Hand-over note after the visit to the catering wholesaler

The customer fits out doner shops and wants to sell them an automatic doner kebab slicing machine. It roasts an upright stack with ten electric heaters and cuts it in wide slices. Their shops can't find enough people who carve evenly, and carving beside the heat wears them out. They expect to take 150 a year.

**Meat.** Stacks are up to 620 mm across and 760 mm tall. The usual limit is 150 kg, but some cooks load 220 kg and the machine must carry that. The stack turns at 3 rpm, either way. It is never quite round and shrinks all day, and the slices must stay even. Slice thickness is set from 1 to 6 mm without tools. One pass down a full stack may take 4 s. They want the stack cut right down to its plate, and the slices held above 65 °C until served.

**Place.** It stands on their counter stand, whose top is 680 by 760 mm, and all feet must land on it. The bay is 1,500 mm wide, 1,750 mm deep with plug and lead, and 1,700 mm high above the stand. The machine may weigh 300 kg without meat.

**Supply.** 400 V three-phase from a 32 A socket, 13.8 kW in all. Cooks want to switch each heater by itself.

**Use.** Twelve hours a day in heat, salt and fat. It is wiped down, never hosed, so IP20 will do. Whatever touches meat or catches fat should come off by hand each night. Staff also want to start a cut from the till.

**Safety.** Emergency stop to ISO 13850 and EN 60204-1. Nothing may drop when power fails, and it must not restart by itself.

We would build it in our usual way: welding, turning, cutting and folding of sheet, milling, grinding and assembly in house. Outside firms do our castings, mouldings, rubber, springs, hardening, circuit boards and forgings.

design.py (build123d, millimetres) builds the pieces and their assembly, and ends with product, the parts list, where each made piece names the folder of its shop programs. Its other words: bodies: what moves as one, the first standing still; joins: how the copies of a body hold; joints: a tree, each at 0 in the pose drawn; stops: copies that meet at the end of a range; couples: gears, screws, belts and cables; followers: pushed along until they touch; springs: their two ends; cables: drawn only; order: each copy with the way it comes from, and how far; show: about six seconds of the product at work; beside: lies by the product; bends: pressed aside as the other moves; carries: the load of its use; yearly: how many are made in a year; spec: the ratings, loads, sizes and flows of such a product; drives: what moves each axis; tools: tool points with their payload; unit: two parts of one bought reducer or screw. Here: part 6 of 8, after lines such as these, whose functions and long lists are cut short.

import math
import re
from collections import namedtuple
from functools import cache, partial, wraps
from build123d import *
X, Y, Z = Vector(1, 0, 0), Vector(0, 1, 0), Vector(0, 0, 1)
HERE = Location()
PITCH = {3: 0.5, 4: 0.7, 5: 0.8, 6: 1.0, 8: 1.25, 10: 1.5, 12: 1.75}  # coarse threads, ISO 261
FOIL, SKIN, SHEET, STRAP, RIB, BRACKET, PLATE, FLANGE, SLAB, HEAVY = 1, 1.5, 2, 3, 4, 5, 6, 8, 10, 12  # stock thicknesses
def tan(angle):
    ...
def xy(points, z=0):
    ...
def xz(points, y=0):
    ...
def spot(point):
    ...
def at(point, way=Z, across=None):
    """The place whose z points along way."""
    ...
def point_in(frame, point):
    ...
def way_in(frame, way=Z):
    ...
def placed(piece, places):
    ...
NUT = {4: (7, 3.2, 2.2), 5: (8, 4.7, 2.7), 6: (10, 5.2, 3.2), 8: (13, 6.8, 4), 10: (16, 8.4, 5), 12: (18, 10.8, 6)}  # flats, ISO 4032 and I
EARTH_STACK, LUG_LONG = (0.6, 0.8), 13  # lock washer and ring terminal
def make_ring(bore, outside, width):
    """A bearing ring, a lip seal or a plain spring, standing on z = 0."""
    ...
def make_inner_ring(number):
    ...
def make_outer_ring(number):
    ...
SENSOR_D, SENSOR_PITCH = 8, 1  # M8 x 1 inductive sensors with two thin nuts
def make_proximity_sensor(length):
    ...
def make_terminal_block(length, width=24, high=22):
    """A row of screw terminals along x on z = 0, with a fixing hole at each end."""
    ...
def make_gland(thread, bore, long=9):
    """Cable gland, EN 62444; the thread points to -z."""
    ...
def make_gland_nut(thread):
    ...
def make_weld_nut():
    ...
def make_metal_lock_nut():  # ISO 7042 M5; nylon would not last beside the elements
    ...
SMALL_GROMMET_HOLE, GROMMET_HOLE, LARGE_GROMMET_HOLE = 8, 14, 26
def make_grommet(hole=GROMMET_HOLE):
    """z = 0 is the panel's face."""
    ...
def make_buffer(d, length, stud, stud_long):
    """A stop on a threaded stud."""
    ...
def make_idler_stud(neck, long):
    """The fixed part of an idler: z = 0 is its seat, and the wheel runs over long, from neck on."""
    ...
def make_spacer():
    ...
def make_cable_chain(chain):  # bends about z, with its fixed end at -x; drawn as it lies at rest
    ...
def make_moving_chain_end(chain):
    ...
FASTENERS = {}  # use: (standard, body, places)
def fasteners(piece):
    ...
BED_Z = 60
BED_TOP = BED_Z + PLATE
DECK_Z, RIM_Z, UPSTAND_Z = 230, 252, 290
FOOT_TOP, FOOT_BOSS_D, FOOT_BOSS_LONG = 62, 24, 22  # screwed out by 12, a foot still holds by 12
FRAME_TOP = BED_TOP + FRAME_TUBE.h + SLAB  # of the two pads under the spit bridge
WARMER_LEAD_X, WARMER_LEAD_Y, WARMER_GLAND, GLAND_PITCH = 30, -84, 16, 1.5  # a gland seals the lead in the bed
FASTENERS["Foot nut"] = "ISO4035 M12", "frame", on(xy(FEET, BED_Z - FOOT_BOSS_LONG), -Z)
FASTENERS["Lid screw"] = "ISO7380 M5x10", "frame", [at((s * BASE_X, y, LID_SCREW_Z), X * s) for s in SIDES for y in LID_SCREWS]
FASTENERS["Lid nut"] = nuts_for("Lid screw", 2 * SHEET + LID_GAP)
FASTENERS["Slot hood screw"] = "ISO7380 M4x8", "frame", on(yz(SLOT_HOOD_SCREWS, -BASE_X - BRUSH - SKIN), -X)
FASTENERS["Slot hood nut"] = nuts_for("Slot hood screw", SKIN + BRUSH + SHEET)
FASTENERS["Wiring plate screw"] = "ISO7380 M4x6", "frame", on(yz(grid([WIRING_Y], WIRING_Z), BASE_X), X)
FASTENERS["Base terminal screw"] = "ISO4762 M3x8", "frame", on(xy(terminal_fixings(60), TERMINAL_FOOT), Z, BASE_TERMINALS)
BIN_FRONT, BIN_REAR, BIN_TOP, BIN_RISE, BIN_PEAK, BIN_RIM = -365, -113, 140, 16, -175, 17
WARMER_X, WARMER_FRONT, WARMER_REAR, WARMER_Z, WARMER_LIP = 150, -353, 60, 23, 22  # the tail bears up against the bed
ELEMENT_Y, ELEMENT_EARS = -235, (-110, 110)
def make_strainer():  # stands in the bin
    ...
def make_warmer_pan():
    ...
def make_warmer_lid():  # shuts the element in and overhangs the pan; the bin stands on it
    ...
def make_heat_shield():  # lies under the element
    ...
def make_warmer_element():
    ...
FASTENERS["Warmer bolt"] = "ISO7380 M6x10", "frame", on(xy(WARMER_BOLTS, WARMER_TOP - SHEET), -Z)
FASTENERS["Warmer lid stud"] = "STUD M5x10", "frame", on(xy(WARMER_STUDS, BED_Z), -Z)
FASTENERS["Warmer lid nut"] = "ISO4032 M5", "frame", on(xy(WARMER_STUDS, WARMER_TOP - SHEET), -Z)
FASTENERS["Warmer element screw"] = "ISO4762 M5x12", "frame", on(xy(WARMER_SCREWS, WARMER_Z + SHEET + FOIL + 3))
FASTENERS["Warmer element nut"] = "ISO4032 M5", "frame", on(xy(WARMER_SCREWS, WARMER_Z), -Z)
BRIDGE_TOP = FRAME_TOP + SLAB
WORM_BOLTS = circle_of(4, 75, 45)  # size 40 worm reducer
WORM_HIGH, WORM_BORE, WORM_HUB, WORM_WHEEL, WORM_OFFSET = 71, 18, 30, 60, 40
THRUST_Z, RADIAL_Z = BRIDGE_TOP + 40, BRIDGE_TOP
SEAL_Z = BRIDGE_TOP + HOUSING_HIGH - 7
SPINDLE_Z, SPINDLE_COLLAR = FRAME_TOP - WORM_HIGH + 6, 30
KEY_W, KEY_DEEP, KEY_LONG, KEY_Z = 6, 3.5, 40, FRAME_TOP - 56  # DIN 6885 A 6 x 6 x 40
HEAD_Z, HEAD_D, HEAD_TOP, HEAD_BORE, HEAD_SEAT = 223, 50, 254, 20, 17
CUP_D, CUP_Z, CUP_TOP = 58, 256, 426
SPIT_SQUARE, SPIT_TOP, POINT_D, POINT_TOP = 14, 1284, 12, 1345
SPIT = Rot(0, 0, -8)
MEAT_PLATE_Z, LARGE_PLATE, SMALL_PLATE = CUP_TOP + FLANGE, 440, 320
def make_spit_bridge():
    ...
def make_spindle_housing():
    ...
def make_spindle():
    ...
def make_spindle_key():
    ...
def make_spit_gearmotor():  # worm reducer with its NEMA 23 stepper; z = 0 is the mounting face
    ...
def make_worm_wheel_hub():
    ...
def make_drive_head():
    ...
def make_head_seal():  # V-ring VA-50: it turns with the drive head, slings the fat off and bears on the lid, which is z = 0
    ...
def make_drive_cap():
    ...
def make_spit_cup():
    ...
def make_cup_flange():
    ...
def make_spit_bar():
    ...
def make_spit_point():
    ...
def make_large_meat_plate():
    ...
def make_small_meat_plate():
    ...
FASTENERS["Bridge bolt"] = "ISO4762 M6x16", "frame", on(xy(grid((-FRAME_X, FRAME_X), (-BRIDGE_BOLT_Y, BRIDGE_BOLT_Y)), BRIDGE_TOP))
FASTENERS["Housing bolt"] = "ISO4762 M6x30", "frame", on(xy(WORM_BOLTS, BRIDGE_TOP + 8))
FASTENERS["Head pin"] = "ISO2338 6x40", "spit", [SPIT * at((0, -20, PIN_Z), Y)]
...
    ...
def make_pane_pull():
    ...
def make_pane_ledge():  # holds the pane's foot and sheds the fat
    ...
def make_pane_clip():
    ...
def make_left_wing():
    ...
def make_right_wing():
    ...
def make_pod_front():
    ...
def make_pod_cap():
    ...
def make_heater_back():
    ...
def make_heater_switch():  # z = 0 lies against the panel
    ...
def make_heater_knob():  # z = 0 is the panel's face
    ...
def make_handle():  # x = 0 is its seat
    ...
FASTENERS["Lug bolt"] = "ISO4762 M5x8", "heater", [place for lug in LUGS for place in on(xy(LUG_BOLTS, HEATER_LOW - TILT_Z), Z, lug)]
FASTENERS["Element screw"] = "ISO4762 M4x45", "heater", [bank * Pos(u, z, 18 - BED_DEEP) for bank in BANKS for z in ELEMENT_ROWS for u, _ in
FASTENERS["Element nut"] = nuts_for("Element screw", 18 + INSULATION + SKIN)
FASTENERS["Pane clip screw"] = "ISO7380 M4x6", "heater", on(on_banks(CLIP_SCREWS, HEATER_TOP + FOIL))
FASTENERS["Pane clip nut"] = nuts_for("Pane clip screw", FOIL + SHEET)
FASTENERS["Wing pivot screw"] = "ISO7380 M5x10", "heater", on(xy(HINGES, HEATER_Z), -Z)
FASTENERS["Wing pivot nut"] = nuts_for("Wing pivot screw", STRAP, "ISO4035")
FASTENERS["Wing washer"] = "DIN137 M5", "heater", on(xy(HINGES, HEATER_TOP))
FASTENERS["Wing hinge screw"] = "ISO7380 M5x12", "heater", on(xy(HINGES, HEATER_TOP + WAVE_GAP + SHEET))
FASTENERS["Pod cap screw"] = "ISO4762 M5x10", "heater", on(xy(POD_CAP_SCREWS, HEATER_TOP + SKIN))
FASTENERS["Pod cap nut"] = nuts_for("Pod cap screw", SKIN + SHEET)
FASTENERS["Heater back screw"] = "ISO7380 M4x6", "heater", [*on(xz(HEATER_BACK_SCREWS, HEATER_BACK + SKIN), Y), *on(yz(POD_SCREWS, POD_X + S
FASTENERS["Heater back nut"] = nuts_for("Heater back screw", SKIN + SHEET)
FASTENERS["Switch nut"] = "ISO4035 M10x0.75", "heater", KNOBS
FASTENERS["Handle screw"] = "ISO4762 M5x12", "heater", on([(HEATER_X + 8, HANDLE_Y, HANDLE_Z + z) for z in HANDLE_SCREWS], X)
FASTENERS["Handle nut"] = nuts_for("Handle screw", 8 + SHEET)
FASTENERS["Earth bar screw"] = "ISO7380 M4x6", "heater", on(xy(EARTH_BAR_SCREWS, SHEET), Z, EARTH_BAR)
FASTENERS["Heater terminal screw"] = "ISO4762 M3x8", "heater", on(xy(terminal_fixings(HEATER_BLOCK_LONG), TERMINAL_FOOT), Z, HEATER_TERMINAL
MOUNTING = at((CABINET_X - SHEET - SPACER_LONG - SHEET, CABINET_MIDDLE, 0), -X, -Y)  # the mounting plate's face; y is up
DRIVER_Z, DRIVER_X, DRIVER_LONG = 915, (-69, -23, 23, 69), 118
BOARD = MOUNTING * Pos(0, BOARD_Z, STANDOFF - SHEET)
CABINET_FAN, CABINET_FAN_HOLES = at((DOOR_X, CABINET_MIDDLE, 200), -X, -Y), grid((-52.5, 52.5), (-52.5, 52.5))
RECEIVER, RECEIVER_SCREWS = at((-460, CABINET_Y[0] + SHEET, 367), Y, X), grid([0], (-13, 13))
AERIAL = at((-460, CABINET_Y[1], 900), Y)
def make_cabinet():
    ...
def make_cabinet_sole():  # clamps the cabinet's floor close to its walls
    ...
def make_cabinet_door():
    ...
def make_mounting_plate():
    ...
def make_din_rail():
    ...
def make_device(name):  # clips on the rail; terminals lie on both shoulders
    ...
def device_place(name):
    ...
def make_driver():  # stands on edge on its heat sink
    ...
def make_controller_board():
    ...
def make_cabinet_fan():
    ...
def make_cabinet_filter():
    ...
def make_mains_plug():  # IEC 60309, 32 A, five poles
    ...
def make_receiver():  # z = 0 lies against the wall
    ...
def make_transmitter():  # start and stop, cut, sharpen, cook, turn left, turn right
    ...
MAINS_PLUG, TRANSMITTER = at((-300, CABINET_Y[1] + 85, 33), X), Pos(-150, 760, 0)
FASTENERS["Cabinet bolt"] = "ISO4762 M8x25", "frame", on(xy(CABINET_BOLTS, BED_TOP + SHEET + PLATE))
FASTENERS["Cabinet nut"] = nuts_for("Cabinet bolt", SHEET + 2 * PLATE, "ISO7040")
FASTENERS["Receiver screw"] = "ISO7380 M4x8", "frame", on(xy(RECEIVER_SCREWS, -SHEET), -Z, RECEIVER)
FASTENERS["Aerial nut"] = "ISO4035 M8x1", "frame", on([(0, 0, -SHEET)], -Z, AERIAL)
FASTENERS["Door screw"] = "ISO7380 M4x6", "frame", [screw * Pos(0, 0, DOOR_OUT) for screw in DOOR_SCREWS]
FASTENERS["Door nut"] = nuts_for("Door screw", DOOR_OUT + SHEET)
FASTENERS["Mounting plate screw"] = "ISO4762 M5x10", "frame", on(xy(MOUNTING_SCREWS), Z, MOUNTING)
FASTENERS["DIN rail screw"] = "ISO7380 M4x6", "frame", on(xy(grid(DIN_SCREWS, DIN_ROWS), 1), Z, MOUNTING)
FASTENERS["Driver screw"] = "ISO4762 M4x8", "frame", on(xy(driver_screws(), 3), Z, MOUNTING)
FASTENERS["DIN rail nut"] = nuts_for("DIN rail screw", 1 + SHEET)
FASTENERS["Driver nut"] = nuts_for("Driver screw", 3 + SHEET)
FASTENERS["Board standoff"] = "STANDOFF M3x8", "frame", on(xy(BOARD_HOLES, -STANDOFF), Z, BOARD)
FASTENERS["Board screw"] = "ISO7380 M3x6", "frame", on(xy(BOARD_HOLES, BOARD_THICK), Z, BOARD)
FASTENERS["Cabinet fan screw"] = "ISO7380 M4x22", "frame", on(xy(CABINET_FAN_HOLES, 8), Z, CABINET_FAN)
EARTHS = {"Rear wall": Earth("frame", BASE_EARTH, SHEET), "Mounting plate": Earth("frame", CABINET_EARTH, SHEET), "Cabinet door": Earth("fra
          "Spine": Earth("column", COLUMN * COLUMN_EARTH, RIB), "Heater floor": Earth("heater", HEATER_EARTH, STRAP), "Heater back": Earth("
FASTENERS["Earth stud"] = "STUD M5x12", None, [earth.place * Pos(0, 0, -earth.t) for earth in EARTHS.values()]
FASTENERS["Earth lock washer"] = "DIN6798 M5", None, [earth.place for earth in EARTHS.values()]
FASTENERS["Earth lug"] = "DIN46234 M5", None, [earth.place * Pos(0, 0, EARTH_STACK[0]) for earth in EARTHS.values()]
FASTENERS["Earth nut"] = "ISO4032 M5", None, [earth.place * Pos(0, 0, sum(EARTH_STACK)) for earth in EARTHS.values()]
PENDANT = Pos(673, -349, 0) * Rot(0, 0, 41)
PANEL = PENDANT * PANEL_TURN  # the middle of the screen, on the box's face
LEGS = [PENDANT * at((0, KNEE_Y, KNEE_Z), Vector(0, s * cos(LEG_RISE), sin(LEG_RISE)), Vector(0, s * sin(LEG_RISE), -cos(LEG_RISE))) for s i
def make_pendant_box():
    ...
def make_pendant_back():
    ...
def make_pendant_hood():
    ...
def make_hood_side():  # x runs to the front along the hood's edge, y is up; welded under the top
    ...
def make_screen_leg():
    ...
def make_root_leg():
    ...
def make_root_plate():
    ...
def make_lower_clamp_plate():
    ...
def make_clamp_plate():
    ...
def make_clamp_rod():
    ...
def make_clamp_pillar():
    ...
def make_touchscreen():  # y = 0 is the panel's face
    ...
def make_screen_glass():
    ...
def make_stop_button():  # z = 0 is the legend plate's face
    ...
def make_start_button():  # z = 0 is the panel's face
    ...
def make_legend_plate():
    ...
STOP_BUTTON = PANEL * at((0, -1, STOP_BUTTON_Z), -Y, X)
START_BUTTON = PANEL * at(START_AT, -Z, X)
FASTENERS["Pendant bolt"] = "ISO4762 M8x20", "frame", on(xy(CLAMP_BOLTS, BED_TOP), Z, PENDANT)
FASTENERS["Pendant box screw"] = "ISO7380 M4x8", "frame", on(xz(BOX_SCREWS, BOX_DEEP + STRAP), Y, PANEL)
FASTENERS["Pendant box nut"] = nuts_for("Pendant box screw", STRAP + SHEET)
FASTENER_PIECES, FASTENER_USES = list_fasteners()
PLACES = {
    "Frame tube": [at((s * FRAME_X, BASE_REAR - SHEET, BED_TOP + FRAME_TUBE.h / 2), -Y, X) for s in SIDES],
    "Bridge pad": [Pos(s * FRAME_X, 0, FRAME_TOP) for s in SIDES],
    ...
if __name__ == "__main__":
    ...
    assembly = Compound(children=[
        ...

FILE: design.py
        Pos(0, (BIN_FRONT + BIN_REAR) / 2, BED_Z + SKIN + 16) * make_strainer(),  # Strainer-1
        HERE * make_warmer_pan(),  # Warmer pan-1
        HERE * make_warmer_lid(),  # Warmer lid-1
        Pos(0, ELEMENT_Y, WARMER_Z + SHEET) * make_heat_shield(),  # Heat shield-1
        Pos(0, ELEMENT_Y, WARMER_Z + SHEET + FOIL) * make_warmer_element(),  # Warmer element-1
        Pos(0, 0, FRAME_TOP) * make_spit_bridge(),  # Spit bridge-1
        Pos(0, 0, BRIDGE_TOP) * make_spindle_housing(),  # Spindle housing-1
        Pos(0, 0, FRAME_TOP) * make_spit_gearmotor(),  # Spit gearmotor-1
        SPIT * Pos(0, 0, FRAME_TOP) * make_worm_wheel_hub(),  # Worm wheel hub-1
        Pos(0, 0, THRUST_Z) * make_outer_ring("32005"),  # Thrust bearing outer ring-1
        Pos(0, 0, THRUST_Z) * make_inner_ring("32005"),  # Thrust bearing inner ring-1
        Pos(0, 0, RADIAL_Z) * make_outer_ring("6005"),  # Spindle bearing outer ring-1
        Pos(0, 0, RADIAL_Z) * make_inner_ring("6005"),  # Spindle bearing inner ring-1
        Pos(0, 0, SEAL_Z) * make_ring(SPINDLE_COLLAR, 47, 7),  # Spindle seal-1
        SPIT * make_spindle(),  # Spindle-1
        SPIT * Pos(WORM_BORE / 2 - KEY_DEEP, 0, KEY_Z) * make_spindle_key(),  # Spindle key-1
        SPIT * Pos(0, 0, HEAD_Z) * make_drive_head(),  # Drive head-1
        Pos(0, 0, DECK_Z) * make_head_seal(),  # Head seal-1
        SPIT * Pos(0, 0, HEAD_TOP) * make_drive_cap(),  # Drive cap-1
        SPIT * Pos(0, 0, CUP_Z) * make_spit_cup(),  # Spit cup-1
        SPIT * Pos(0, 0, CUP_TOP) * make_cup_flange(),  # Cup flange-1
        SPIT * Pos(0, 0, CUP_TOP) * make_spit_bar(),  # Spit bar-1
        Pos(0, 0, SPIT_TOP) * make_spit_point(),  # Spit point-1
        SPIT * Pos(0, 0, MEAT_PLATE_Z) * make_large_meat_plate(),  # Large meat plate-1
        SPIT * Pos(0, 0, MEAT_PLATE_Z + STRAP) * Rot(0, 0, 180) * make_small_meat_plate(),  # Small meat plate-1
        at((SUPPORT_X, POST_Y, POST_Z), Z, Y) * make_post(),  # Post-1
        at((SUPPORT_X, POST_Y, POST_KNEE_Z), Z - Y, Z + Y) * make_diagonal(),  # Diagonal-1
        at((SUPPORT_X, TOP_KNEE_Y, TOP_ARM_Z), -Y, Z) * make_top_arm(),  # Top arm-1
        at((SUPPORT_X, TOP_ARM_FRONT, TOP_ARM_Z), -Y, Z) * Rot(0, -TOP_ARM_RAKE, 0) * make_top_arm_cap(),  # Top arm cap-1
        Pos(0, 0, BED_TOP) * make_post_foot(),  # Post foot-1
        Pos(0, 0, PAD_Z) * make_link_pad(),  # Link pad-1
        Pos(0, 0, LINK_Z) * make_top_link(),  # Top link-1
        *placed(make_link_strap(), PLACES["Link strap"]),  # Link strap
        Pos(0, 0, BUSH_Z) * make_socket_bush(),  # Socket bush-1
        Pos(0, 0, SOCKET_Z) * make_top_socket(),  # Top socket-1
        Pos(0, 0, SOCKET_Z) * make_ring(POINT_D, POINT_BUSH[0] + 0.05, POINT_BUSH[1]),  # Point bush-1
        at((SOCKET_D / 2 - 0.04, 0, LOCK_Z), X, Z) * make_wing_screw(),  # Socket lock screw-1
        *placed(make_approach_pad(), PLACES["Approach pad"]),  # Approach pad
        *placed(make_rail(GUIDE_20, APPROACH_RAIL_LONG), PLACES["Approach rail"]),  # Approach rail
        *placed(make_rail_block(GUIDE_20), PLACES["Approach block"]),  # Approach block
        Pos(0, 0, SADDLE_Z) * make_saddle(),  # Saddle-1
        Pos(0, 0, SADDLE_Z - FOIL) * make_lower_cable_cover(),  # Lower cable cover-1
        Pos(0, 0, SADDLE_TOP) * make_upper_cable_cover(),  # Upper cable cover-1
        *placed(make_screw_bracket(), PLACES["Screw bracket"]),  # Screw bracket
        *placed(make_buffer(BUFFER_D, BUFFER_LONG, 6, PLATE), PLACES["Approach buffer"]),  # Approach buffer
        CARTRIDGES[0] * make_floating_cartridge(),  # Floating cartridge-1
        CARTRIDGES[1] * make_bearing_cartridge(),  # Bearing cartridge-1
        *placed(make_outer_ring("6001"), PLACES["Screw bearing outer ring"]),  # Screw bearing outer ring
        *placed(make_inner_ring("6001"), PLACES["Screw bearing inner ring"]),  # Screw bearing inner ring
        ALONG_SCREW * make_ball_screw(),  # Ball screw-1
        ALONG_SCREW * Pos(0, 0, SCREW_ENDS[1]) * make_screw_lock_nut(),  # Screw lock nut-1
        ALONG_SCREW * Pos(0, 0, NUT_Y - BRACKET) * make_ball_nut(),  # Ball nut-1
        Pos(SCREW_X, NUT_Y, SADDLE_TOP) * make_nut_bracket(),  # Nut bracket-1
        Pos(SCREW_X, APPROACH_MOTOR_Y, BED_TOP) * make_approach_motor_bracket(),  # Approach motor bracket-1
        APPROACH_MOTOR * make_approach_motor(),  # Approach motor-1
        APPROACH_MOTOR * make_flatted_shaft(8, 50, 22),  # Approach motor shaft-1
        ALONG_SCREW * Pos(0, 0, COUPLING_Y) * make_coupling(),  # Coupling-1
        HERE * make_coupling_guard(),  # Coupling guard-1
        *placed(make_home_bracket(), PLACES["Home bracket"]),  # Home bracket
        *placed(make_proximity_sensor(32), PLACES["Home sensor"]),  # Home sensor
        HERE * make_chain_arm(),  # Chain arm-1
        BASE_CHAIN_AT * make_cable_chain(BASE_CHAIN),  # Base chain-1
        BASE_CHAIN_AT * make_moving_chain_end(BASE_CHAIN),  # Base chain end-1
        COLUMN * make_spine(),  # Spine-1
        COLUMN * Pos(0, 0, SADDLE_TOP) * make_column_foot(),  # Column foot-1
        COLUMN * Pos(0, 0, SPINE_Z[1]) * make_column_head(),  # Column head-1
        *placed(make_rail_pad(), PLACES["Rail pad"]),  # Rail pad
        *placed(make_rail(GUIDE_15, LIFT_RAIL_LONG), PLACES["Lift rail"]),  # Lift rail
        *placed(make_rail_block(GUIDE_15), PLACES["Lift block"]),  # Lift block
        *placed(make_buffer(STOP_PIN_D, STOP_PIN_LONG, 8, 14), PLACES["Lift stop"]),  # Lift stop
        COLUMN * make_column_left_side(),  # Column left side-1
        COLUMN * make_column_right_side(),  # Column right side-1
        COLUMN * make_slot_cover(),  # Slot cover-1
        COLUMN * make_column_back(),  # Column back-1
        COLUMN * make_motor_cowl(),  # Motor cowl-1
        COLUMN * make_fan_cowl(),  # Fan cowl-1
        *placed(make_slot_lining(), PLACES["Slot lining"]),  # Slot lining
        COLUMN * Pos(0, 0, COLUMN_TOP) * make_column_cap(),  # Column cap-1
        FILTER * Pos(0, 0, -20) * make_column_fan(),  # Column fan-1
        FILTER * make_column_filter(),  # Column filter-1
        LIFT_MOTOR * make_lift_gearmotor(),  # Lift gearmotor-1
        LIFT_MOTOR * Rot(0, 0, 180) * make_lift_gearmotor_shaft(),  # Lift gearmotor shaft-1
        PULLEYS[1] * make_lift_pulley(),  # Lift pulley-1
        PULLEYS[0] * make_idler_pulley(),  # Idler pulley-1
        COLUMN * at((BELT_X, SPINE_Y, PULLEY_Z[0]), -Y) * make_idler_stud(SPINE_Y - BELT_Y - BELT_WIDE / 2 - 2, BELT_WIDE + 4),  # Idler stud-1
        COLUMN * Pos(BELT_X, BELT_Y, 0) * make_lift_belt(),  # Lift belt-1
        *placed(make_proximity_sensor(LIFT_SENSOR_LONG), PLACES["Lift sensor"]),  # Lift sensor
        COLUMN_TERMINALS * make_terminal_block(80),  # Column terminal block-1
        COLUMN * make_chain_anchor(),  # Chain anchor-1
        LEAD_TUBE_AT * make_lead_tube(),  # Lead tube-1
        *placed(make_lead_bush(), PLACES["Lead bush"]),  # Lead bush
        COLUMN * LIFT_CHAIN_AT * make_cable_chain(LIFT_CHAIN),  # Lift chain-1
        COLUMN * LIFT_CHAIN_AT * make_moving_chain_end(LIFT_CHAIN),  # Lift chain end-1
        COLUMN * make_carriage_plate(),  # Carriage plate-1
        COLUMN * BELT_CLAMP * make_belt_clamp(),  # Belt clamp-1
        COLUMN * BELT_CLAMP * make_belt_plate(),  # Belt plate-1
        COLUMN * make_cable_plate(),  # Cable plate-1
        *placed(make_bracket_side(), PLACES["Bracket side"]),  # Bracket side
        COLUMN * make_bracket_chin(),  # Bracket chin-1
        COLUMN * make_bracket_lid(),  # Bracket lid-1
        at(STRUT_TOP, STRUT_WAY, X.cross(STRUT_WAY)) * make_strut(),  # Strut-1
        at((ARM_LEFT, ARM_Y, ARM_Z), X, Y) * make_cross_arm(),  # Cross arm-1
        HERE * make_knee_box(),  # Knee box-1
        HERE * make_arm_gusset(),  # Arm gusset-1
        HERE * make_left_cheek(),  # Left cheek-1
        HERE * make_right_cheek(),  # Right cheek-1
        HERE * make_splash_shield(),  # Splash shield-1
        HERE * make_reader_bracket(),  # Reader bracket-1
        *placed(make_cradle_pad(), PLACES["Cradle pad"]),  # Cradle pad
        *placed(make_cradle_shim(), PLACES["Cradle shim"]),  # Cradle shim
        *placed(make_cradle_plate(), PLACES["Cradle plate"]),  # Cradle plate
        HEAD * at((-CRADLE_X, CRADLE_Y, BED_FLOOR - CRADLE_BEAM.h / 2), X, Y) * make_cradle_beam(),  # Cradle beam-1
        HEAD * make_head_bed(),  # Head bed-1
        HEAD * make_bed_apron(),  # Bed apron-1
        HEAD * make_apron_seal(),  # Apron seal-1
        *placed(make_housing_side(), PLACES["Housing side"]),  # Housing side
        HEAD * make_housing_front(),  # Housing front-1
        HEAD * make_housing_top(),  # Housing top-1
        HEAD * make_cover_yoke(),  # Cover yoke-1
        HEAD * make_blade_cover(),  # Blade cover-1
        *placed(make_blade_guard(), PLACES["Blade guard"]),  # Blade guard
        *placed(make_cover_screw(), PLACES["Cover screw"]),  # Cover screw
        *placed(make_clamp_screw(), PLACES["Clamp screw"]),  # Clamp screw
        HEAD * at((0, HOUSING_FRONT, THICKNESS_Z), -Y) * make_thickness_screw(),  # Thickness screw-1
        HEAD * at((0, HOUSING_FRONT - STOP_OUT, STOP_Z), -Y) * make_stop_screw(),  # Stop screw-1
        *placed(make_shoulder_screw(), PLACES["Guide screw"]),  # Guide screw
        *placed(make_guide_thumb_screw(), PLACES["Guide thumb screw"]),  # Guide thumb screw
        *placed(make_shoulder_screw(), PLACES["Wear stop screw"]),  # Wear stop screw
        *placed(make_shoulder_screw(), PLACES["Cover pin"]),  # Cover pin
        HEAD * at((0, HOUSING_FRONT + SHEET, THICKNESS_Z), Y) * make_thickness_spring(),  # Thickness spring-1
        HEAD * make_motor_carrier(),  # Motor carrier-1
        *placed(make_carrier_side(), PLACES["Carrier side"]),  # Carrier side
        ALONG_BLADE * Pos(0, 0, CARRIER_Y) * make_blade_motor(),  # Blade motor-1
        ALONG_BLADE * Pos(0, 0, CARRIER_Y) * make_blade_motor_shaft(),  # Blade motor shaft-1
        STONE * Pos(0, 0, CARRIER_Y) * make_sharpener_motor(),  # Sharpener motor-1
        STONE * Pos(0, 0, CARRIER_Y) * make_sharpener_shaft(),  # Sharpener shaft-1
        STONE * make_sharpening_stone(),  # Sharpening stone-1
        ALONG_BLADE * make_blade_nose(),  # Blade nose-1
        *placed(make_outer_ring("6902"), PLACES["Blade bearing outer ring"]),  # Blade bearing outer ring
        *placed(make_inner_ring("6902"), PLACES["Blade bearing inner ring"]),  # Blade bearing inner ring

        ALONG_BLADE * Pos(0, 0, BEARINGS_END) * make_nose_circlip(),  # Nose circlip-1
        ALONG_BLADE * Pos(0, 0, NOSE_END - 5.5) * make_ring(18, 28, 5),  # Blade seal-1
        ALONG_BLADE * make_blade_hub(),  # Blade hub-1
        ALONG_BLADE * Pos(0, 0, NOSE_SEAT - 1) * make_circlip(),  # Blade circlip-1
        ALONG_BLADE * at((-MOTOR_PIN_LONG / 2, 0, MOTOR_PIN_Y), X) * make_ring(1.8, 3, MOTOR_PIN_LONG),  # Motor pin-1
        ALONG_BLADE * Rot(180, 0, 0) * make_blade(),  # Blade-1
        ALONG_BLADE * make_blade_screw(),  # Blade screw-1
        FEELER * make_feeler_bar(),  # Feeler bar-1
        FEELER * Pos(0, 0, -FEELER_HALF) * Rot(180, 0, 0) * make_feeler_drive_boss(),  # Feeler drive boss-1
        FEELER * Pos(0, 0, FEELER_HALF) * make_feeler_free_boss(),  # Feeler free boss-1
        FEELER * Pos(0, 0, SHAFT_ENDS[0]) * make_feeler_shaft(),  # Feeler shaft-1
        PIVOT * Pos(0, 0, -CHEEK_X) * Rot(180, 0, 0) * make_bearing_boss(),  # Bearing boss-1
        PIVOT * Pos(0, 0, -CHEEK_X) * Rot(180, 0, 0) * make_outer_ring("688"),  # Feeler bearing outer ring-1
        PIVOT * Pos(0, 0, -CHEEK_X) * Rot(180, 0, 0) * make_inner_ring("688"),  # Feeler bearing inner ring-1
        PIVOT * Pos(0, 0, READER_X - SHEET) * READER_TURN * make_angle_sensor(),  # Angle sensor-1
        PIVOT * Pos(0, 0, READER_X - SHEET) * Rot(0, 0, 180) * make_flatted_shaft(6, 10, 22),  # Angle sensor shaft-1
        PIVOT * Pos(0, 0, COLLAR_X) * make_reader_collar(),  # Reader collar-1
        COIL * make_feeler_spring(),  # Feeler spring-1
        PIVOT * Pos(0, 0, CHEEK_X + STRAP) * make_plunger_body(),  # Plunger body-1
        PIVOT * make_plunger_pin(),  # Plunger pin-1
        PIVOT * Pos(0, 0, PLUNGER_SEAT - PLUNGER_SPRING) * make_plunger_spring(),  # Plunger spring-1
        PIVOT * Pos(0, 0, PLUNGER_END + NUT[6][1]) * make_ball_knob(),  # Ball knob-1
        at((BEAM_X, BEAM_Y[0], BEAM_Z + GUIDE_BEAM.h / 2), Y, X) * make_guide_beam(),  # Guide beam-1
        Pos(BEAM_X, BEAM_Y[0] - PLATE, 0) * make_front_end_plate(),  # Front end plate-1
        Pos(BEAM_X, BEAM_Y[1], 0) * make_rear_end_plate(),  # Rear end plate-1
        at((BEAM_X, BEAM_Y[1], BAR_Z), -Y) * make_guide_bar(),  # Guide bar-1
        *placed(make_slide_stop(), PLACES["Slide stop"]),  # Slide stop
        HERE * make_roller_track(),  # Roller track-1
        at((BEAM_X, BEAM_Y[1], BAR_Z), -Y) * make_ring(0.97 * BAR_D, 32, BEAM_Y[1] - BUSH_PLATE_Y[1] - SLAB - SLIDE_BUSH_FLANGE[1]),  # Slide buffer-1
        *placed(make_bush_plate(), PLACES["Bush plate"]),  # Bush plate
        *placed(make_slide_bush(), PLACES["Slide bush"]),  # Slide bush
        HERE * make_comb_plate(),  # Comb plate-1
        HERE * make_inner_plate(),  # Inner plate-1
        HERE * make_roller_plate(),  # Roller plate-1
        HERE * make_jack_plate(),  # Jack plate-1
        at((ROLLER_PLATE_X, TILT_Y, TILT_Z), X) * make_cross_bar(),  # Cross bar-1
        ROLLER * Rot(180, 0, 0) * make_roller_axle(),  # Roller axle-1
        ROLLER * make_idler_stud(2, ROLLER_WIDE),  # Roller stud-1
        ROLLER * Pos(0, 0, 2) * make_ring(14.06, ROLLER_D, ROLLER_WIDE),  # Roller-1
        at((JACK_X, JACK_Y, JACK_PLATE_Z - JACK_LIFT), -Z) * make_jack_screw(),  # Jack screw-1
        *placed(make_tilt_lug(), PLACES["Tilt lug"]),  # Tilt lug
        HERE * make_tilt_quadrant(),  # Tilt quadrant-1
        HERE * make_idler_bracket(),  # Idler bracket-1
        HERE * make_slide_motor_bracket(),  # Slide motor bracket-1
        HERE * make_chain_guard(),  # Chain guard-1
        SLIDE_MOTOR * make_slide_gearmotor(),  # Slide gearmotor-1
        SLIDE_MOTOR * make_flatted_shaft(10, 25, 29),  # Slide gearmotor shaft-1
        SPROCKETS[1] * make_drive_sprocket(),  # Drive sprocket-1
        SPROCKETS[0] * make_idler_sprocket(),  # Idler sprocket-1
        IDLER_SEAT * make_idler_stud(8, 16.7),  # Chain idler stud-1
        SPROCKETS[0] * make_chain(),  # Chain-1
        SPROCKETS[0] * make_connecting_link(),  # Connecting link-1
        CHAIN_CLAMP * make_chain_clamp(),  # Chain clamp-1
        *placed(make_proximity_sensor(50), PLACES["Slide sensor"]),  # Slide sensor
        HERE * make_heater_floor(),  # Heater floor-1
        HERE * make_heater_lid(),  # Heater lid-1
        HERE * make_heater_left_side(),  # Heater left side-1
        HERE * make_heater_right_side(),  # Heater right side-1
        HERE * make_pod_front(),  # Pod front-1
        HERE * make_pod_cap(),  # Pod cap-1
        HERE * make_heater_back(),  # Heater back-1
        *placed(make_element_pan(), PLACES["Element pan"]),  # Element pan
        *placed(make_insulation(), PLACES["Insulation"]),  # Insulation
        *placed(make_element_bed(), PLACES["Element bed"]),  # Element bed
        *placed(make_element(), PLACES["Element"]),  # Element
        *placed(make_pane_frame(), PLACES["Pane frame"]),  # Pane frame
        *placed(make_pane_glass(), PLACES["Pane glass"]),  # Pane glass
        *placed(make_glass_keeper(), PLACES["Glass keeper"]),  # Glass keeper
        *placed(make_pull_foot(), PLACES["Pull foot"]),  # Pull foot
        *placed(make_pane_pull(), PLACES["Pane pull"]),  # Pane pull
        *placed(make_pane_ledge(), PLACES["Pane ledge"]),  # Pane ledge
        *placed(make_pane_clip(), PLACES["Pane clip"]),  # Pane clip
        HERE * make_left_wing(),  # Left wing-1
        HERE * make_right_wing(),  # Right wing-1
        *placed(make_metal_lock_nut(), PLACES["Wing hinge nut"]),  # Wing hinge nut
        *placed(make_heater_switch(), PLACES["Heater switch"]),  # Heater switch
        *placed(make_flatted_shaft(6, 20, 22), PLACES["Switch spindle"]),  # Switch spindle
        *placed(make_heater_knob(), PLACES["Heater knob"]),  # Heater knob
        Pos(HEATER_X, HANDLE_Y, HANDLE_Z) * make_handle(),  # Handle-1
        HEATER_TERMINALS * make_terminal_block(HEATER_BLOCK_LONG),  # Heater terminal block-1
        EARTH_BAR * make_earth_bar(),  # Earth bar-1
        HEATER_GLAND * make_gland(25, 16),  # Heater gland-1
        HEATER_GLAND * Pos(0, 0, -SKIN - 5) * make_gland_nut(25),  # Heater gland nut-1
        Pos(WARMER_LEAD_X, WARMER_LEAD_Y, BED_TOP) * make_gland(WARMER_GLAND, 6, PLATE),  # Bed gland-1
        *placed(make_grommet(), PLACES["Wall grommet"]),  # Wall grommet
        at((-CHEEK_X, *CHEEK_LEAD), X) * make_grommet(),  # Cheek grommet-1
        *placed(make_grommet(), PLACES["Spine grommet"]),  # Spine grommet
        HEAD * at((-BED_HALF, *BED_LEAD), -X) * make_grommet(),  # Head grommet-1
        *placed(make_grommet(LARGE_GROMMET_HOLE), PLACES["Pendant grommet"]),  # Pendant grommet
        at((READER_X, *READER_LEAD), X) * make_grommet(SMALL_GROMMET_HOLE),  # Reader grommet-1
        *placed(make_grommet(), PLACES["Heater grommet"]),  # Heater grommet
        at((HEATER_X, *POD_WAY_IN), X) * make_grommet(POD_GROMMET_HOLE),  # Pod grommet-1
        HEAD * at((0, BED_ENDS[0] + RIB, THICKNESS_Z), Y) * make_weld_nut(),  # Thickness nut-1
        HERE * make_cabinet(),  # Cabinet-1
        HERE * make_cabinet_sole(),  # Cabinet sole-1
        HERE * make_cabinet_door(),  # Cabinet door-1
        *placed(make_spacer(), PLACES["Spacer"]),  # Spacer
        MOUNTING * make_mounting_plate(),  # Mounting plate-1
        *placed(make_din_rail(), PLACES["DIN rail"]),  # DIN rail
        device_place("Terminal strip") * make_device("Terminal strip"),  # Terminal strip-1
        device_place("Signal strip") * make_device("Signal strip"),  # Signal strip-1
        device_place("Isolator") * make_device("Isolator"),  # Isolator-1
        device_place("Heater breaker") * make_device("Heater breaker"),  # Heater breaker-1
        device_place("Control breaker") * make_device("Control breaker"),  # Control breaker-1
        device_place("Warmer breaker") * make_device("Warmer breaker"),  # Warmer breaker-1
        device_place("Element relay") * make_device("Element relay"),  # Element relay-1
        device_place("Heater contactor") * make_device("Heater contactor"),  # Heater contactor-1
        device_place("Motion contactor") * make_device("Motion contactor"),  # Motion contactor-1
        device_place("Stop relay") * make_device("Stop relay"),  # Stop relay-1
        device_place("Warmer relay") * make_device("Warmer relay"),  # Warmer relay-1
        device_place("Mains filter") * make_device("Mains filter"),  # Mains filter-1
        device_place("Motor supply") * make_device("Motor supply"),  # Motor supply-1
        device_place("Control supply") * make_device("Control supply"),  # Control supply-1
        device_place("Brake chopper") * make_device("Brake chopper"),  # Brake chopper-1
        MOUNTING * Pos(DRIVER_X[0], DRIVER_Z, 0) * make_driver(),  # Spit driver-1
        MOUNTING * Pos(DRIVER_X[1], DRIVER_Z, 0) * make_driver(),  # Approach driver-1
        MOUNTING * Pos(DRIVER_X[2], DRIVER_Z, 0) * make_driver(),  # Lift driver-1
        MOUNTING * Pos(DRIVER_X[3], DRIVER_Z, 0) * make_driver(),  # Blade driver-1
        BOARD * make_controller_board(),  # Controller board-1
        CABINET_FAN * Pos(0, 0, -SKIN - 25) * make_cabinet_fan(),  # Cabinet fan-1
        CABINET_FAN * make_cabinet_filter(),  # Cabinet filter-1
        *placed(make_gland(25, 16), PLACES["Cabinet gland"]),  # Cabinet gland
        *placed(make_gland_nut(25), PLACES["Cabinet gland nut"]),  # Cabinet gland nut
        MAINS_PLUG * make_mains_plug(),  # Mains plug-1
        RECEIVER * make_receiver(),  # Receiver-1
        AERIAL * make_buffer(12, 50, SENSOR_D, 10),  # Aerial-1
        TRANSMITTER * make_transmitter(),  # Transmitter-1
        PANEL * make_pendant_box(),  # Pendant box-1
        PANEL * make_pendant_back(),  # Pendant back-1
        PENDANT * make_pendant_hood(),  # Pendant hood-1
        *placed(make_hood_side(), PLACES["Hood side"]),  # Hood side
        LEGS[0] * make_screen_leg(),  # Screen leg-1
        LEGS[1] * make_root_leg(),  # Root leg-1
        PENDANT * make_root_plate(),  # Root plate-1
        PENDANT * make_clamp_plate(),  # Clamp plate-1
        PENDANT * make_lower_clamp_plate(),  # Lower clamp plate-1
        *placed(make_clamp_rod(), PLACES["Clamp rod"]),  # Clamp rod
        *placed(make_clamp_pillar(), PLACES["Clamp pillar"]),  # Clamp pillar
        PANEL * make_touchscreen(),  # Touchscreen-1
        PANEL * make_screen_glass(),  # Screen glass-1
        STOP_BUTTON * make_stop_button(),  # Stop button-1
        STOP_BUTTON * Pos(0, 0, -1 - SHEET - 5) * make_gland_nut(22),  # Stop button nut-1
        STOP_BUTTON * make_legend_plate(),  # Legend plate-1
        START_BUTTON * make_start_button(),  # Start button-1
        START_BUTTON * Pos(0, 0, -SHEET - 5) * make_gland_nut(22),  # Start button nut-1
        *fasteners("Foot nut"),  # Foot nut
        *fasteners("Warmer bolt"),  # Warmer bolt
        *fasteners("Warmer lid nut"),  # Warmer lid nut
        *fasteners("Warmer element screw"),  # Warmer element screw
        *fasteners("Warmer element nut"),  # Warmer element nut
        *fasteners("Bridge bolt"),  # Bridge bolt
        *fasteners("Housing bolt"),  # Housing bolt
        *fasteners("Head pin"),  # Head pin
        *fasteners("Cap set screw"),  # Cap set screw
        *fasteners("Drive ball"),  # Drive ball
        *fasteners("Centre ball"),  # Centre ball
        *fasteners("Post bolt"),  # Post bolt
        *fasteners("Link stud"),  # Link stud
        *fasteners("Link nut"),  # Link nut
        *fasteners("Approach rail screw"),  # Approach rail screw
        *fasteners("Saddle screw"),  # Saddle screw
        *fasteners("Screw bracket bolt"),  # Screw bracket bolt
        *fasteners("Cartridge screw"),  # Cartridge screw
        *fasteners("Nut screw"),  # Nut screw
        *fasteners("Nut bracket bolt"),  # Nut bracket bolt
        *fasteners("Motor bracket bolt"),  # Motor bracket bolt
        *fasteners("Coupling screw"),  # Coupling screw
        *fasteners("Coupling guard screw"),  # Coupling guard screw
        *fasteners("Column bolt"),  # Column bolt
        *fasteners("Lift rail screw"),  # Lift rail screw
        *fasteners("Gearbox screw"),  # Gearbox screw
        *fasteners("Pulley screw"),  # Pulley screw
        *fasteners("Idler washer"),  # Idler washer
        *fasteners("Column fan screw"),  # Column fan screw
        *fasteners("Carriage screw"),  # Carriage screw
        *fasteners("Belt clamp screw"),  # Belt clamp screw
        *fasteners("Belt plate screw"),  # Belt plate screw
        *fasteners("Cable plate screw"),  # Cable plate screw
        *fasteners("Cradle screw"),  # Cradle screw
        *fasteners("Clamp nut"),  # Clamp nut
        *fasteners("Blade motor screw"),  # Blade motor screw
        *fasteners("Sharpener screw"),  # Sharpener screw
        *fasteners("Stone nut"),  # Stone nut
        *fasteners("Blade pin"),  # Blade pin
        *fasteners("Feeler stop screw"),  # Feeler stop screw
        *fasteners("Angle sensor screw"),  # Angle sensor screw
        *fasteners("Spring anchor"),  # Spring anchor
        *fasteners("Feeler stop pin"),  # Feeler stop pin
        *fasteners("Collar screw"),  # Collar screw
        *fasteners("Feeler cross pin"),  # Feeler cross pin
        *fasteners("Plunger nut"),  # Plunger nut
        *fasteners("Guide bar bolt"),  # Guide bar bolt
        *fasteners("Quadrant bolt"),  # Quadrant bolt
        *fasteners("Slide motor screw"),  # Slide motor screw
        *fasteners("Sprocket screw"),  # Sprocket screw
        *fasteners("Chain clamp screw"),  # Chain clamp screw
        *fasteners("Lug bolt"),  # Lug bolt
        *fasteners("Element screw"),  # Element screw
        *fasteners("Wing washer"),  # Wing washer
        *fasteners("Wing hinge screw"),  # Wing hinge screw
        *fasteners("Switch nut"),  # Switch nut
        *fasteners("Handle screw"),  # Handle screw
        *fasteners("Cabinet bolt"),  # Cabinet bolt
        *fasteners("Driver screw"),  # Driver screw
        *fasteners("Board standoff"),  # Board standoff
        *fasteners("Board screw"),  # Board screw
        *fasteners("Cabinet fan screw"),  # Cabinet fan screw
        *fasteners("Earth stud"),  # Earth stud
        *fasteners("Earth lock washer"),  # Earth lock washer
        *fasteners("Earth lug"),  # Earth lug
        *fasteners("Earth nut"),  # Earth nut
        *fasteners("Pendant bolt"),  # Pendant bolt
        *fasteners("Clinch nut"),  # Clinch nut
        *fasteners("Panel screw"),  # Panel screw
        *fasteners("Long panel screw"),  # Long panel screw
        *fasteners("Large clinch nut"),  # Large clinch nut
        *fasteners("Large panel screw"),  # Large panel screw
        *fasteners("Flush stud"),  # Flush stud
        *fasteners("Terminal screw"),  # Terminal screw
        *fasteners("Socket screw"),  # Socket screw
        *fasteners("Thin nut"),  # Thin nut
        *fasteners("Lock nut"),  # Lock nut
        *fasteners("Sensor nut"),  # Sensor nut
    ])

# ---------------------------------------------------------------- product


def made(name, material="stainless steel 304", finish="stainless steel", **more):
    return {"folder": name.lower().replace(" ", "_"), "material": material, "finish": finish, **more}


def bought(name, finish, material, grams, **more):
    return {"bought": name, "finish": finish, "material": material, "grams": grams, **more}


def listed(vector):
    return [round(value, 4) + 0 for value in spot(vector)]


def male(d, z0, z1, pitch=None):
    return [{"male": True, "d": d, "pitch": pitch or PITCH[d], "from": [0, 0, z0], "to": [0, 0, z1]}]


def female(d, points, way, depth, pitch=None):
    return [{"male": False, "d": d, "pitch": pitch or PITCH[d], "from": listed(p), "to": listed(spot(p) + way * depth)} for p in points]


def copies(*names):
    """All copies of each piece, or of each use of a fastener; a name with its number stands for that one."""
    found = []
    for name in names:
        use, _, number = name.rpartition("-")
        if use in FASTENER_USES:
            found.append(FASTENER_USES[use][int(number) - 1])
        elif number.isdigit() or name[0] == "@":
            found.append(name)
        else:
            found += FASTENER_USES.get(name) or [f"{name}-{k + 1}" for k in range(len(PLACES.get(name, [HERE])))]
    return found


def some(name, first, last):
    return ", ".join(copies(name)[first - 1:last])


def joined(kind, *pairs):
    """Joins between the copies on the two sides of each pair: one to each, or in step where both have several."""
    joins = []
    for pair in pairs:
        first, second = (copies(*names.split(", ")) for names in pair)
        count = max(len(first), len(second))
        joins += [[first[k * len(first) // count], second[k * len(second) // count], kind] for k in range(count)]
    return joins


def joint(name, kind, parent, point, axis, moves=None, **more):
    return {"name": name, "type": kind, "on": parent, "moves": moves or name, "at": listed(point), "axis": listed(axis), **more}


def put(names, way=Z, travel=150, **more):
    return [{"put": copies(*names.split(", ")), "from": listed(way.normalized()), "travel": travel, **more}]


def steer(names, *moves, **more):
    """A step of several straight moves, from its place outward."""
    return [{"put": copies(*names.split(", ")), "path": [listed(move) for move in moves], **more}]


def fasten(*names, travel=40):
    """Screws, nuts and whatever else goes in along its own z: one step for each direction."""
    steps = []
    for name in names:
        ways = {}
        for copy in copies(*name.split(", ")):
            piece, number = copy.rsplit("-", 1)
            ways.setdefault(tuple(listed(way_in(PLACES[piece][int(number) - 1]))), []).append(copy)
        steps += [{"put": group, "from": list(way), "travel": travel} for way, group in ways.items()]
    return steps


def earth_parts(panel):
    return [f"Earth {part}-{list(EARTHS).index(panel) + 1}" for part in ("stud", "lock washer", "lug", "nut")]


def earthing(panel):
    """The stud goes in from the panel's far side."""
    stud, *rest = earth_parts(panel)
    return put(stud, -way_in(EARTHS[panel].place), 15) + fasten(*rest, travel=25)


def lug_end(panel):
    return point_in(EARTHS[panel].place, (LUG_LONG, 0, EARTH_STACK[0] + 2.5))

def small_parts(body):
    return [*[name for name, (_, own, _) in FASTENERS.items() if own == body], *[copy for panel, earth in EARTHS.items() if earth.body == body for copy in earth_parts(panel)]]


def aside(name, *steps):
    return [{"group": name, "steps": sum(steps, [])}]


def with_nuts(panel, *nuts):
    """A panel gets its self-clinching nuts on the bench; the group has the panel's name in small letters."""
    return aside(panel.lower(), put(panel), fasten(*nuts, travel=10))


def lead(d, *route, finish="black rubber"):
    """A cable through corners, bent at 3.3 diameters or at a corner's fourth number; a word in the route names the body that carries what follows."""
    body, corners, through = "frame", [], []
    for item in route:
        if isinstance(item, str):
            body = item
        else:
            corners.append((body, spot(item), [*item, 3.3 * d][3]))
    for k, (body, here, radius) in enumerate(corners):
        ways = [(b[1] - a[1]).normalized() for a, b in zip(corners[max(k - 1, 0):k + 1], corners[max(k - 1, 0) + 1:k + 2])]
        if len(ways) == 1 or ways[0].get_angle(ways[1]) < 1:
            through.append([body, listed(here), listed(ways[0])])
        else:
            setback = radius * tan(ways[0].get_angle(ways[1]) / 2)
            ends = [body, listed(here - ways[0] * setback), listed(ways[0])], [body, listed(here + ways[1] * setback), listed(ways[1])]
            through += [end for end in ends if end != through[-1]]
    return {"d": d, "finish": finish, "through": through}


STAINLESS = ("Frame tube", "Bridge pad", "Bed rib", "Wall rib", "Right wall", "Left wall", "Front wall", "Rear wall", "Base lid", "Slot hood", "Corner post",
             "Wiring plate", "Cable duct", "Deck tray", "Deck rib", "Rib end", "Hub collar", "Front tray", "Front flare", "Side flare", "Tray ledge", "Meat bin", "Strainer",
             "Warmer pan", "Heat shield", "Spit bridge", "Spindle housing", "Spindle", "Spit cup", "Cup flange", "Spit bar", "Spit point", "Large meat plate",
             "Small meat plate", "Post", "Diagonal", "Top arm", "Top arm cap", "Post foot", "Link pad", "Top link", "Link strap", "Socket bush", "Top socket", "Saddle",
             "Screw bracket", "Bearing cartridge", "Nut bracket", "Approach motor bracket", "Coupling guard", "Home bracket", "Spine", "Column foot", "Column head",
             "Rail pad", "Column left side", "Column right side", "Slot cover", "Column back", "Motor cowl", "Fan cowl", "Column cap", "Carriage plate", "Bracket side",
             "Bracket chin", "Bracket lid", "Strut", "Cross arm", "Knee box", "Arm gusset", "Left cheek", "Right cheek", "Splash shield", "Reader bracket", "Cradle pad",
             "Cradle plate", "Cradle beam", "Head bed", "Housing side", "Housing front", "Housing top", "Cover yoke", "Blade cover", "Blade guard", "Thickness spring",
             "Motor carrier", "Carrier side", "Blade nose", "Feeler bar", "Feeler drive boss", "Feeler free boss", "Feeler shaft", "Bearing boss", "Reader collar",
             "Plunger body", "Plunger pin", "Plunger spring", "Guide beam", "Front end plate", "Rear end plate", "Guide bar", "Slide stop", "Roller track", "Bush plate",
             "Comb plate", "Inner plate", "Roller plate", "Cross bar", "Roller axle", "Tilt lug", "Tilt quadrant", "Idler bracket", "Slide motor bracket", "Chain guard",
             "Heater floor", "Heater lid", "Heater left side", "Heater right side", "Pod front", "Pod cap", "Heater back", "Element pan", "Pane frame", "Glass keeper",
             "Pane pull", "Pane ledge", "Pane clip", "Left wing", "Right wing", "Cabinet", "Cabinet sole", "Cabinet door", "Spacer", "Pendant box", "Pendant back",
             "Pendant hood", "Hood side", "Screen leg", "Root leg", "Root plate", "Clamp plate", "Lower clamp plate", "Clamp rod", "Clamp pillar", "Cabinet rib",
             "Left deck side", "Right deck side", "Deck tab", "Tray front", "Tray lug", "Left bin end", "Right bin end", "Warmer lid", "Approach pad", "Floating cartridge",
             "Chain arm", "Chain anchor", "Belt plate", "Cable plate", "Bed apron", "Foot boss", "Slot sill", "Lower cable cover", "Upper cable cover", "Lead tube", "Cradle shim", "Pull foot")
PIECES = {
    **{name: made(name) for name in STAINLESS},
    "Bed": made("Bed", threads=female(WARMER_GLAND, [(WARMER_LEAD_X, WARMER_LEAD_Y, BED_TOP)], -Z, PLATE, GLAND_PITCH)),
    "Lid seal": bought("closed-cell NBR sponge strip 3 mm, self-adhesive", "black rubber", "foam", 12),
    "Slot brush": bought("strip brush 50 mm with a flat back, 572 long", "black plastic", "PA6", 45, flexible=True),
    "Base terminal block": bought("screw terminal block, 6 ways", "grey plastic", "PA6", 60),
    "Foot": bought("levelling foot 50 mm, M12", "black plastic", "PA6", 110, threads=male(12, FOOT_TOP, 22)),
    "Warmer element": bought("sheathed heater 230 V 400 W with thermostat and thermal fuse", "blackened steel", "stainless steel 304", 260),
    "Spit gearmotor": bought("worm gearbox size 40, 50:1, with NEMA 23 stepper motor 48 V 1.9 N m", "grey paint", "aluminium A380", 3200, threads=female(6, xy(WORM_BOLTS), -Z, 14)),
    "Worm wheel hub": bought("worm gearbox size 40, 50:1, with NEMA 23 stepper motor 48 V 1.9 N m", "steel", "steel C45", 550),
    "Thrust bearing outer ring": bought("tapered roller bearing 32005", "steel", "bearing steel 100Cr6", 55),
    "Thrust bearing inner ring": bought("tapered roller bearing 32005", "steel", "bearing steel 100Cr6", 55),
    "Spindle bearing outer ring": {"bought": "BEARING 6005"},
    "Spindle bearing inner ring": {"bought": "BEARING 6005"},
    "Spindle seal": bought("lip seal 30 x 47 x 7 FKM", "black rubber", "rubber FKM", 12),
    "Spindle key": bought("parallel key DIN 6885 A 6 x 6 x 40", "steel", "steel C45", 11),
    "Drive head": made("Drive head", "stainless steel 420"),
    "Head seal": bought("V-ring VA-50 FKM", "black rubber", "rubber FKM", 5),
    "Drive cap": made("Drive cap", "stainless steel 420"),
    "Point bush": bought("sintered bronze bush 12 x 15 x 16", "bronze", "sintered bronze", 7),
    "Socket lock screw": bought("wing screw M5 x 22", "stainless steel", "stainless steel 304", 12, threads=male(5, 22, 0)),
    "Approach rail": bought("profile rail guide HG20", "steel", "bearing steel 100Cr6", 1150),
    "Approach block": bought("profile rail guide HG20", "steel", "bearing steel 100Cr6", 300, threads=female(5, xy(block_holes(GUIDE_20), GUIDE_20.high), -Z, GUIDE_20.thread)),
    "Approach buffer": bought("rubber buffer 20 x 27, M6", "black rubber", "rubber NR", 16, threads=male(6, 0, -PLATE)),
    "Screw bearing outer ring": {"bought": "BEARING 6001"},
    "Screw bearing inner ring": {"bought": "BEARING 6001"},
    "Ball screw": bought("ball screw 16 x 5 with flanged nut, ends machined", "steel", "hardened shaft steel", 880, threads=male(12, SCREW_ENDS[1], COUPLING_Y - 1, 1)),
    "Screw lock nut": bought("ball screw lock nut M12 x 1", "blackened steel", "steel C45", 15, threads=female(12, [(0, 0, 0)], Z, LOCK_NUT_LONG, 1)),
    "Ball nut": bought("ball screw 16 x 5 with flanged nut, ends machined", "steel", "bearing steel 100Cr6", 190),
    "Approach motor": bought("closed-loop stepper motor NEMA 23, 48 V 4 A, 1.2 N m, with encoder", "black paint", "steel C45", 1000),
    "Approach motor shaft": bought("closed-loop stepper motor NEMA 23, 48 V 4 A, 1.2 N m, with encoder", "steel", "steel C45", 28),
    "Coupling": bought("Oldham coupling 22 x 32, bores 10 and 8, 3 N m", "stainless steel", "stainless steel 304", 60, threads=female(5, xz(COUPLING_SCREWS, -11), Y, 6)),
    "Home sensor": bought("inductive sensor M8 x 32, 24 V PNP, 3 mm range", "chrome", "brass C360", 15, threads=male(8, -0.5, -32, SENSOR_PITCH)),
    "Base chain": bought("cable chain 38 x 19 inside, radius 63, with end brackets", "black plastic", "PA6-GF30", 150),
    "Base chain end": bought("cable chain 38 x 19 inside, radius 63, with end brackets", "black plastic", "PA6-GF30", 10),
    "Lift chain": bought("cable chain 20 x 14 inside, radius 55, with end brackets", "black plastic", "PA6-GF30", 150),
    "Lift chain end": bought("cable chain 20 x 14 inside, radius 55, with end brackets", "black plastic", "PA6-GF30", 7),
    "Lift rail": bought("profile rail guide HG15", "steel", "bearing steel 100Cr6", 1480),
    "Lift block": bought("profile rail guide HG15", "steel", "bearing steel 100Cr6", 180, threads=female(4, xy(block_holes(GUIDE_15), GUIDE_15.high), -Z, GUIDE_15.thread)),
    "Lift stop": bought("steel stop pin 16 x 52 with a rubber sleeve, M8", "black rubber", "steel C45", 65, threads=male(8, 0, -14)),
    "Slot lining": made("Slot lining", "rubber EPDM", "black rubber"),
    "Column fan": bought("fan 60 x 20, 24 V 1.5 W", "black plastic", "PBT-GF30", 55, threads=female(4, xy(FAN_HOLES, 20), -Z, 20)),
    "Column filter": bought("fan filter 60 mm with mat", "black plastic", "ABS", 20),
    "Lift gearmotor": bought("servo motor 48 V 200 W with encoder and spring-set brake, on a 10:1 planetary gearbox", "black paint", "aluminium A380", 2200, threads=female(5, xy(GEARBOX_BOLTS), -Z, 10)),
    "Lift gearmotor shaft": bought("servo motor 48 V 200 W with encoder and spring-set brake, on a 10:1 planetary gearbox", "steel", "steel C45", 80),
    "Lift pulley": bought("timing pulley AT5, 22 teeth, bore 14 with keyway", "aluminium", "aluminium 6061-T6", 55, threads=female(5, [(0, PULLEY_R, 0)], -Y, PULLEY_R - 7)),
    "Idler pulley": bought("idler pulley AT5, 22 teeth, on a stud with bearings", "aluminium", "aluminium 6061-T6", 55),
    "Idler stud": bought("idler pulley AT5, 22 teeth, on a stud with bearings", "steel", "steel C45", 50, threads=male(8, 0, -15)),
    "Lift belt": bought("timing belt 25 AT5 with steel cords", "white plastic", "TPU", 200),
    "Lift sensor": bought("inductive sensor M8 x 60, 24 V PNP, 3 mm range", "chrome", "brass C360", 18, threads=male(8, -0.5, -LIFT_SENSOR_LONG, SENSOR_PITCH)),
    "Column terminal block": bought("screw terminal block, 16 ways", "grey plastic", "PA6", 60),
    "Belt clamp": made("Belt clamp", "aluminium 6061-T6", "aluminium"),
    "Cover screw": made("Cover screw", threads=male(5, -1.5, -COVER_SCREW_LONG)),
    "Clamp screw": made("Clamp screw", threads=male(6, -1.5, -CLAMP_SCREW_LONG)),
    "Thickness screw": made("Thickness screw", threads=male(6, -12, -THICKNESS_LONG)),
    "Stop screw": made("Stop screw", threads=male(5, 0, -STOP_LONG)),
    "Guide thumb screw": made("Guide thumb screw", threads=male(4, 0, -SHOULDER_THREAD)),
    "Guide screw": bought("shoulder screw DIN 923 M4 x 2.5", "stainless steel", "stainless steel 304", 2, threads=male(4, 0, -SHOULDER_THREAD)),
    "Cover pin": bought("shoulder screw DIN 923 M4 x 2.5", "stainless steel", "stainless steel 304", 2, threads=male(4, 0, -SHOULDER_THREAD)),
    "Apron seal": bought("silicone edge profile with a 12 mm lip, for 1.5 mm sheet", "white rubber", "silicone", 3),
    "Wear stop screw": bought("shoulder screw DIN 923 M4 x 2.5", "stainless steel", "stainless steel 304", 2, threads=male(4, 0, -SHOULDER_THREAD)),
    "Blade motor": bought("brushless motor 57 mm, 48 V 125 W, IP65, with Hall sensors and a cross-drilled shaft", "black paint", "steel C45", 800, threads=female(4, xy(MOTOR_BOLTS), -Z, 8)),
    "Blade motor shaft": bought("brushless motor 57 mm, 48 V 125 W, IP65, with Hall sensors and a cross-drilled shaft", "steel", "steel C45", 27),
    "Sharpener motor": bought("linear actuator 28 mm, 24 V 12 W, 4 mm stroke, with return spring and keyed rod", "steel", "steel C45", 90, threads=female(3, xy(STONE_BOLTS), -Z, 5)),
    "Sharpener shaft": bought("linear actuator 28 mm, 24 V 12 W, 4 mm stroke, with return spring and keyed rod", "steel", "steel C45", 5, threads=male(4, STONE_ROD - 0.4, STONE_ROD - 14)),
    "Sharpening stone": bought("conical whetstone 30 mm on an M4 bush", "grey paint", "ceramic", 18, threads=female(4, [(0, 0, STONE_BACK)], Z, 7)),
    "Blade bearing outer ring": {"bought": "BEARING 6902"},
    "Blade bearing inner ring": {"bought": "BEARING 6902"},
    "Nose circlip": bought("circlip DIN 472, 28 x 1.2", "stainless steel", "stainless spring steel 301", 2, flexible=True),
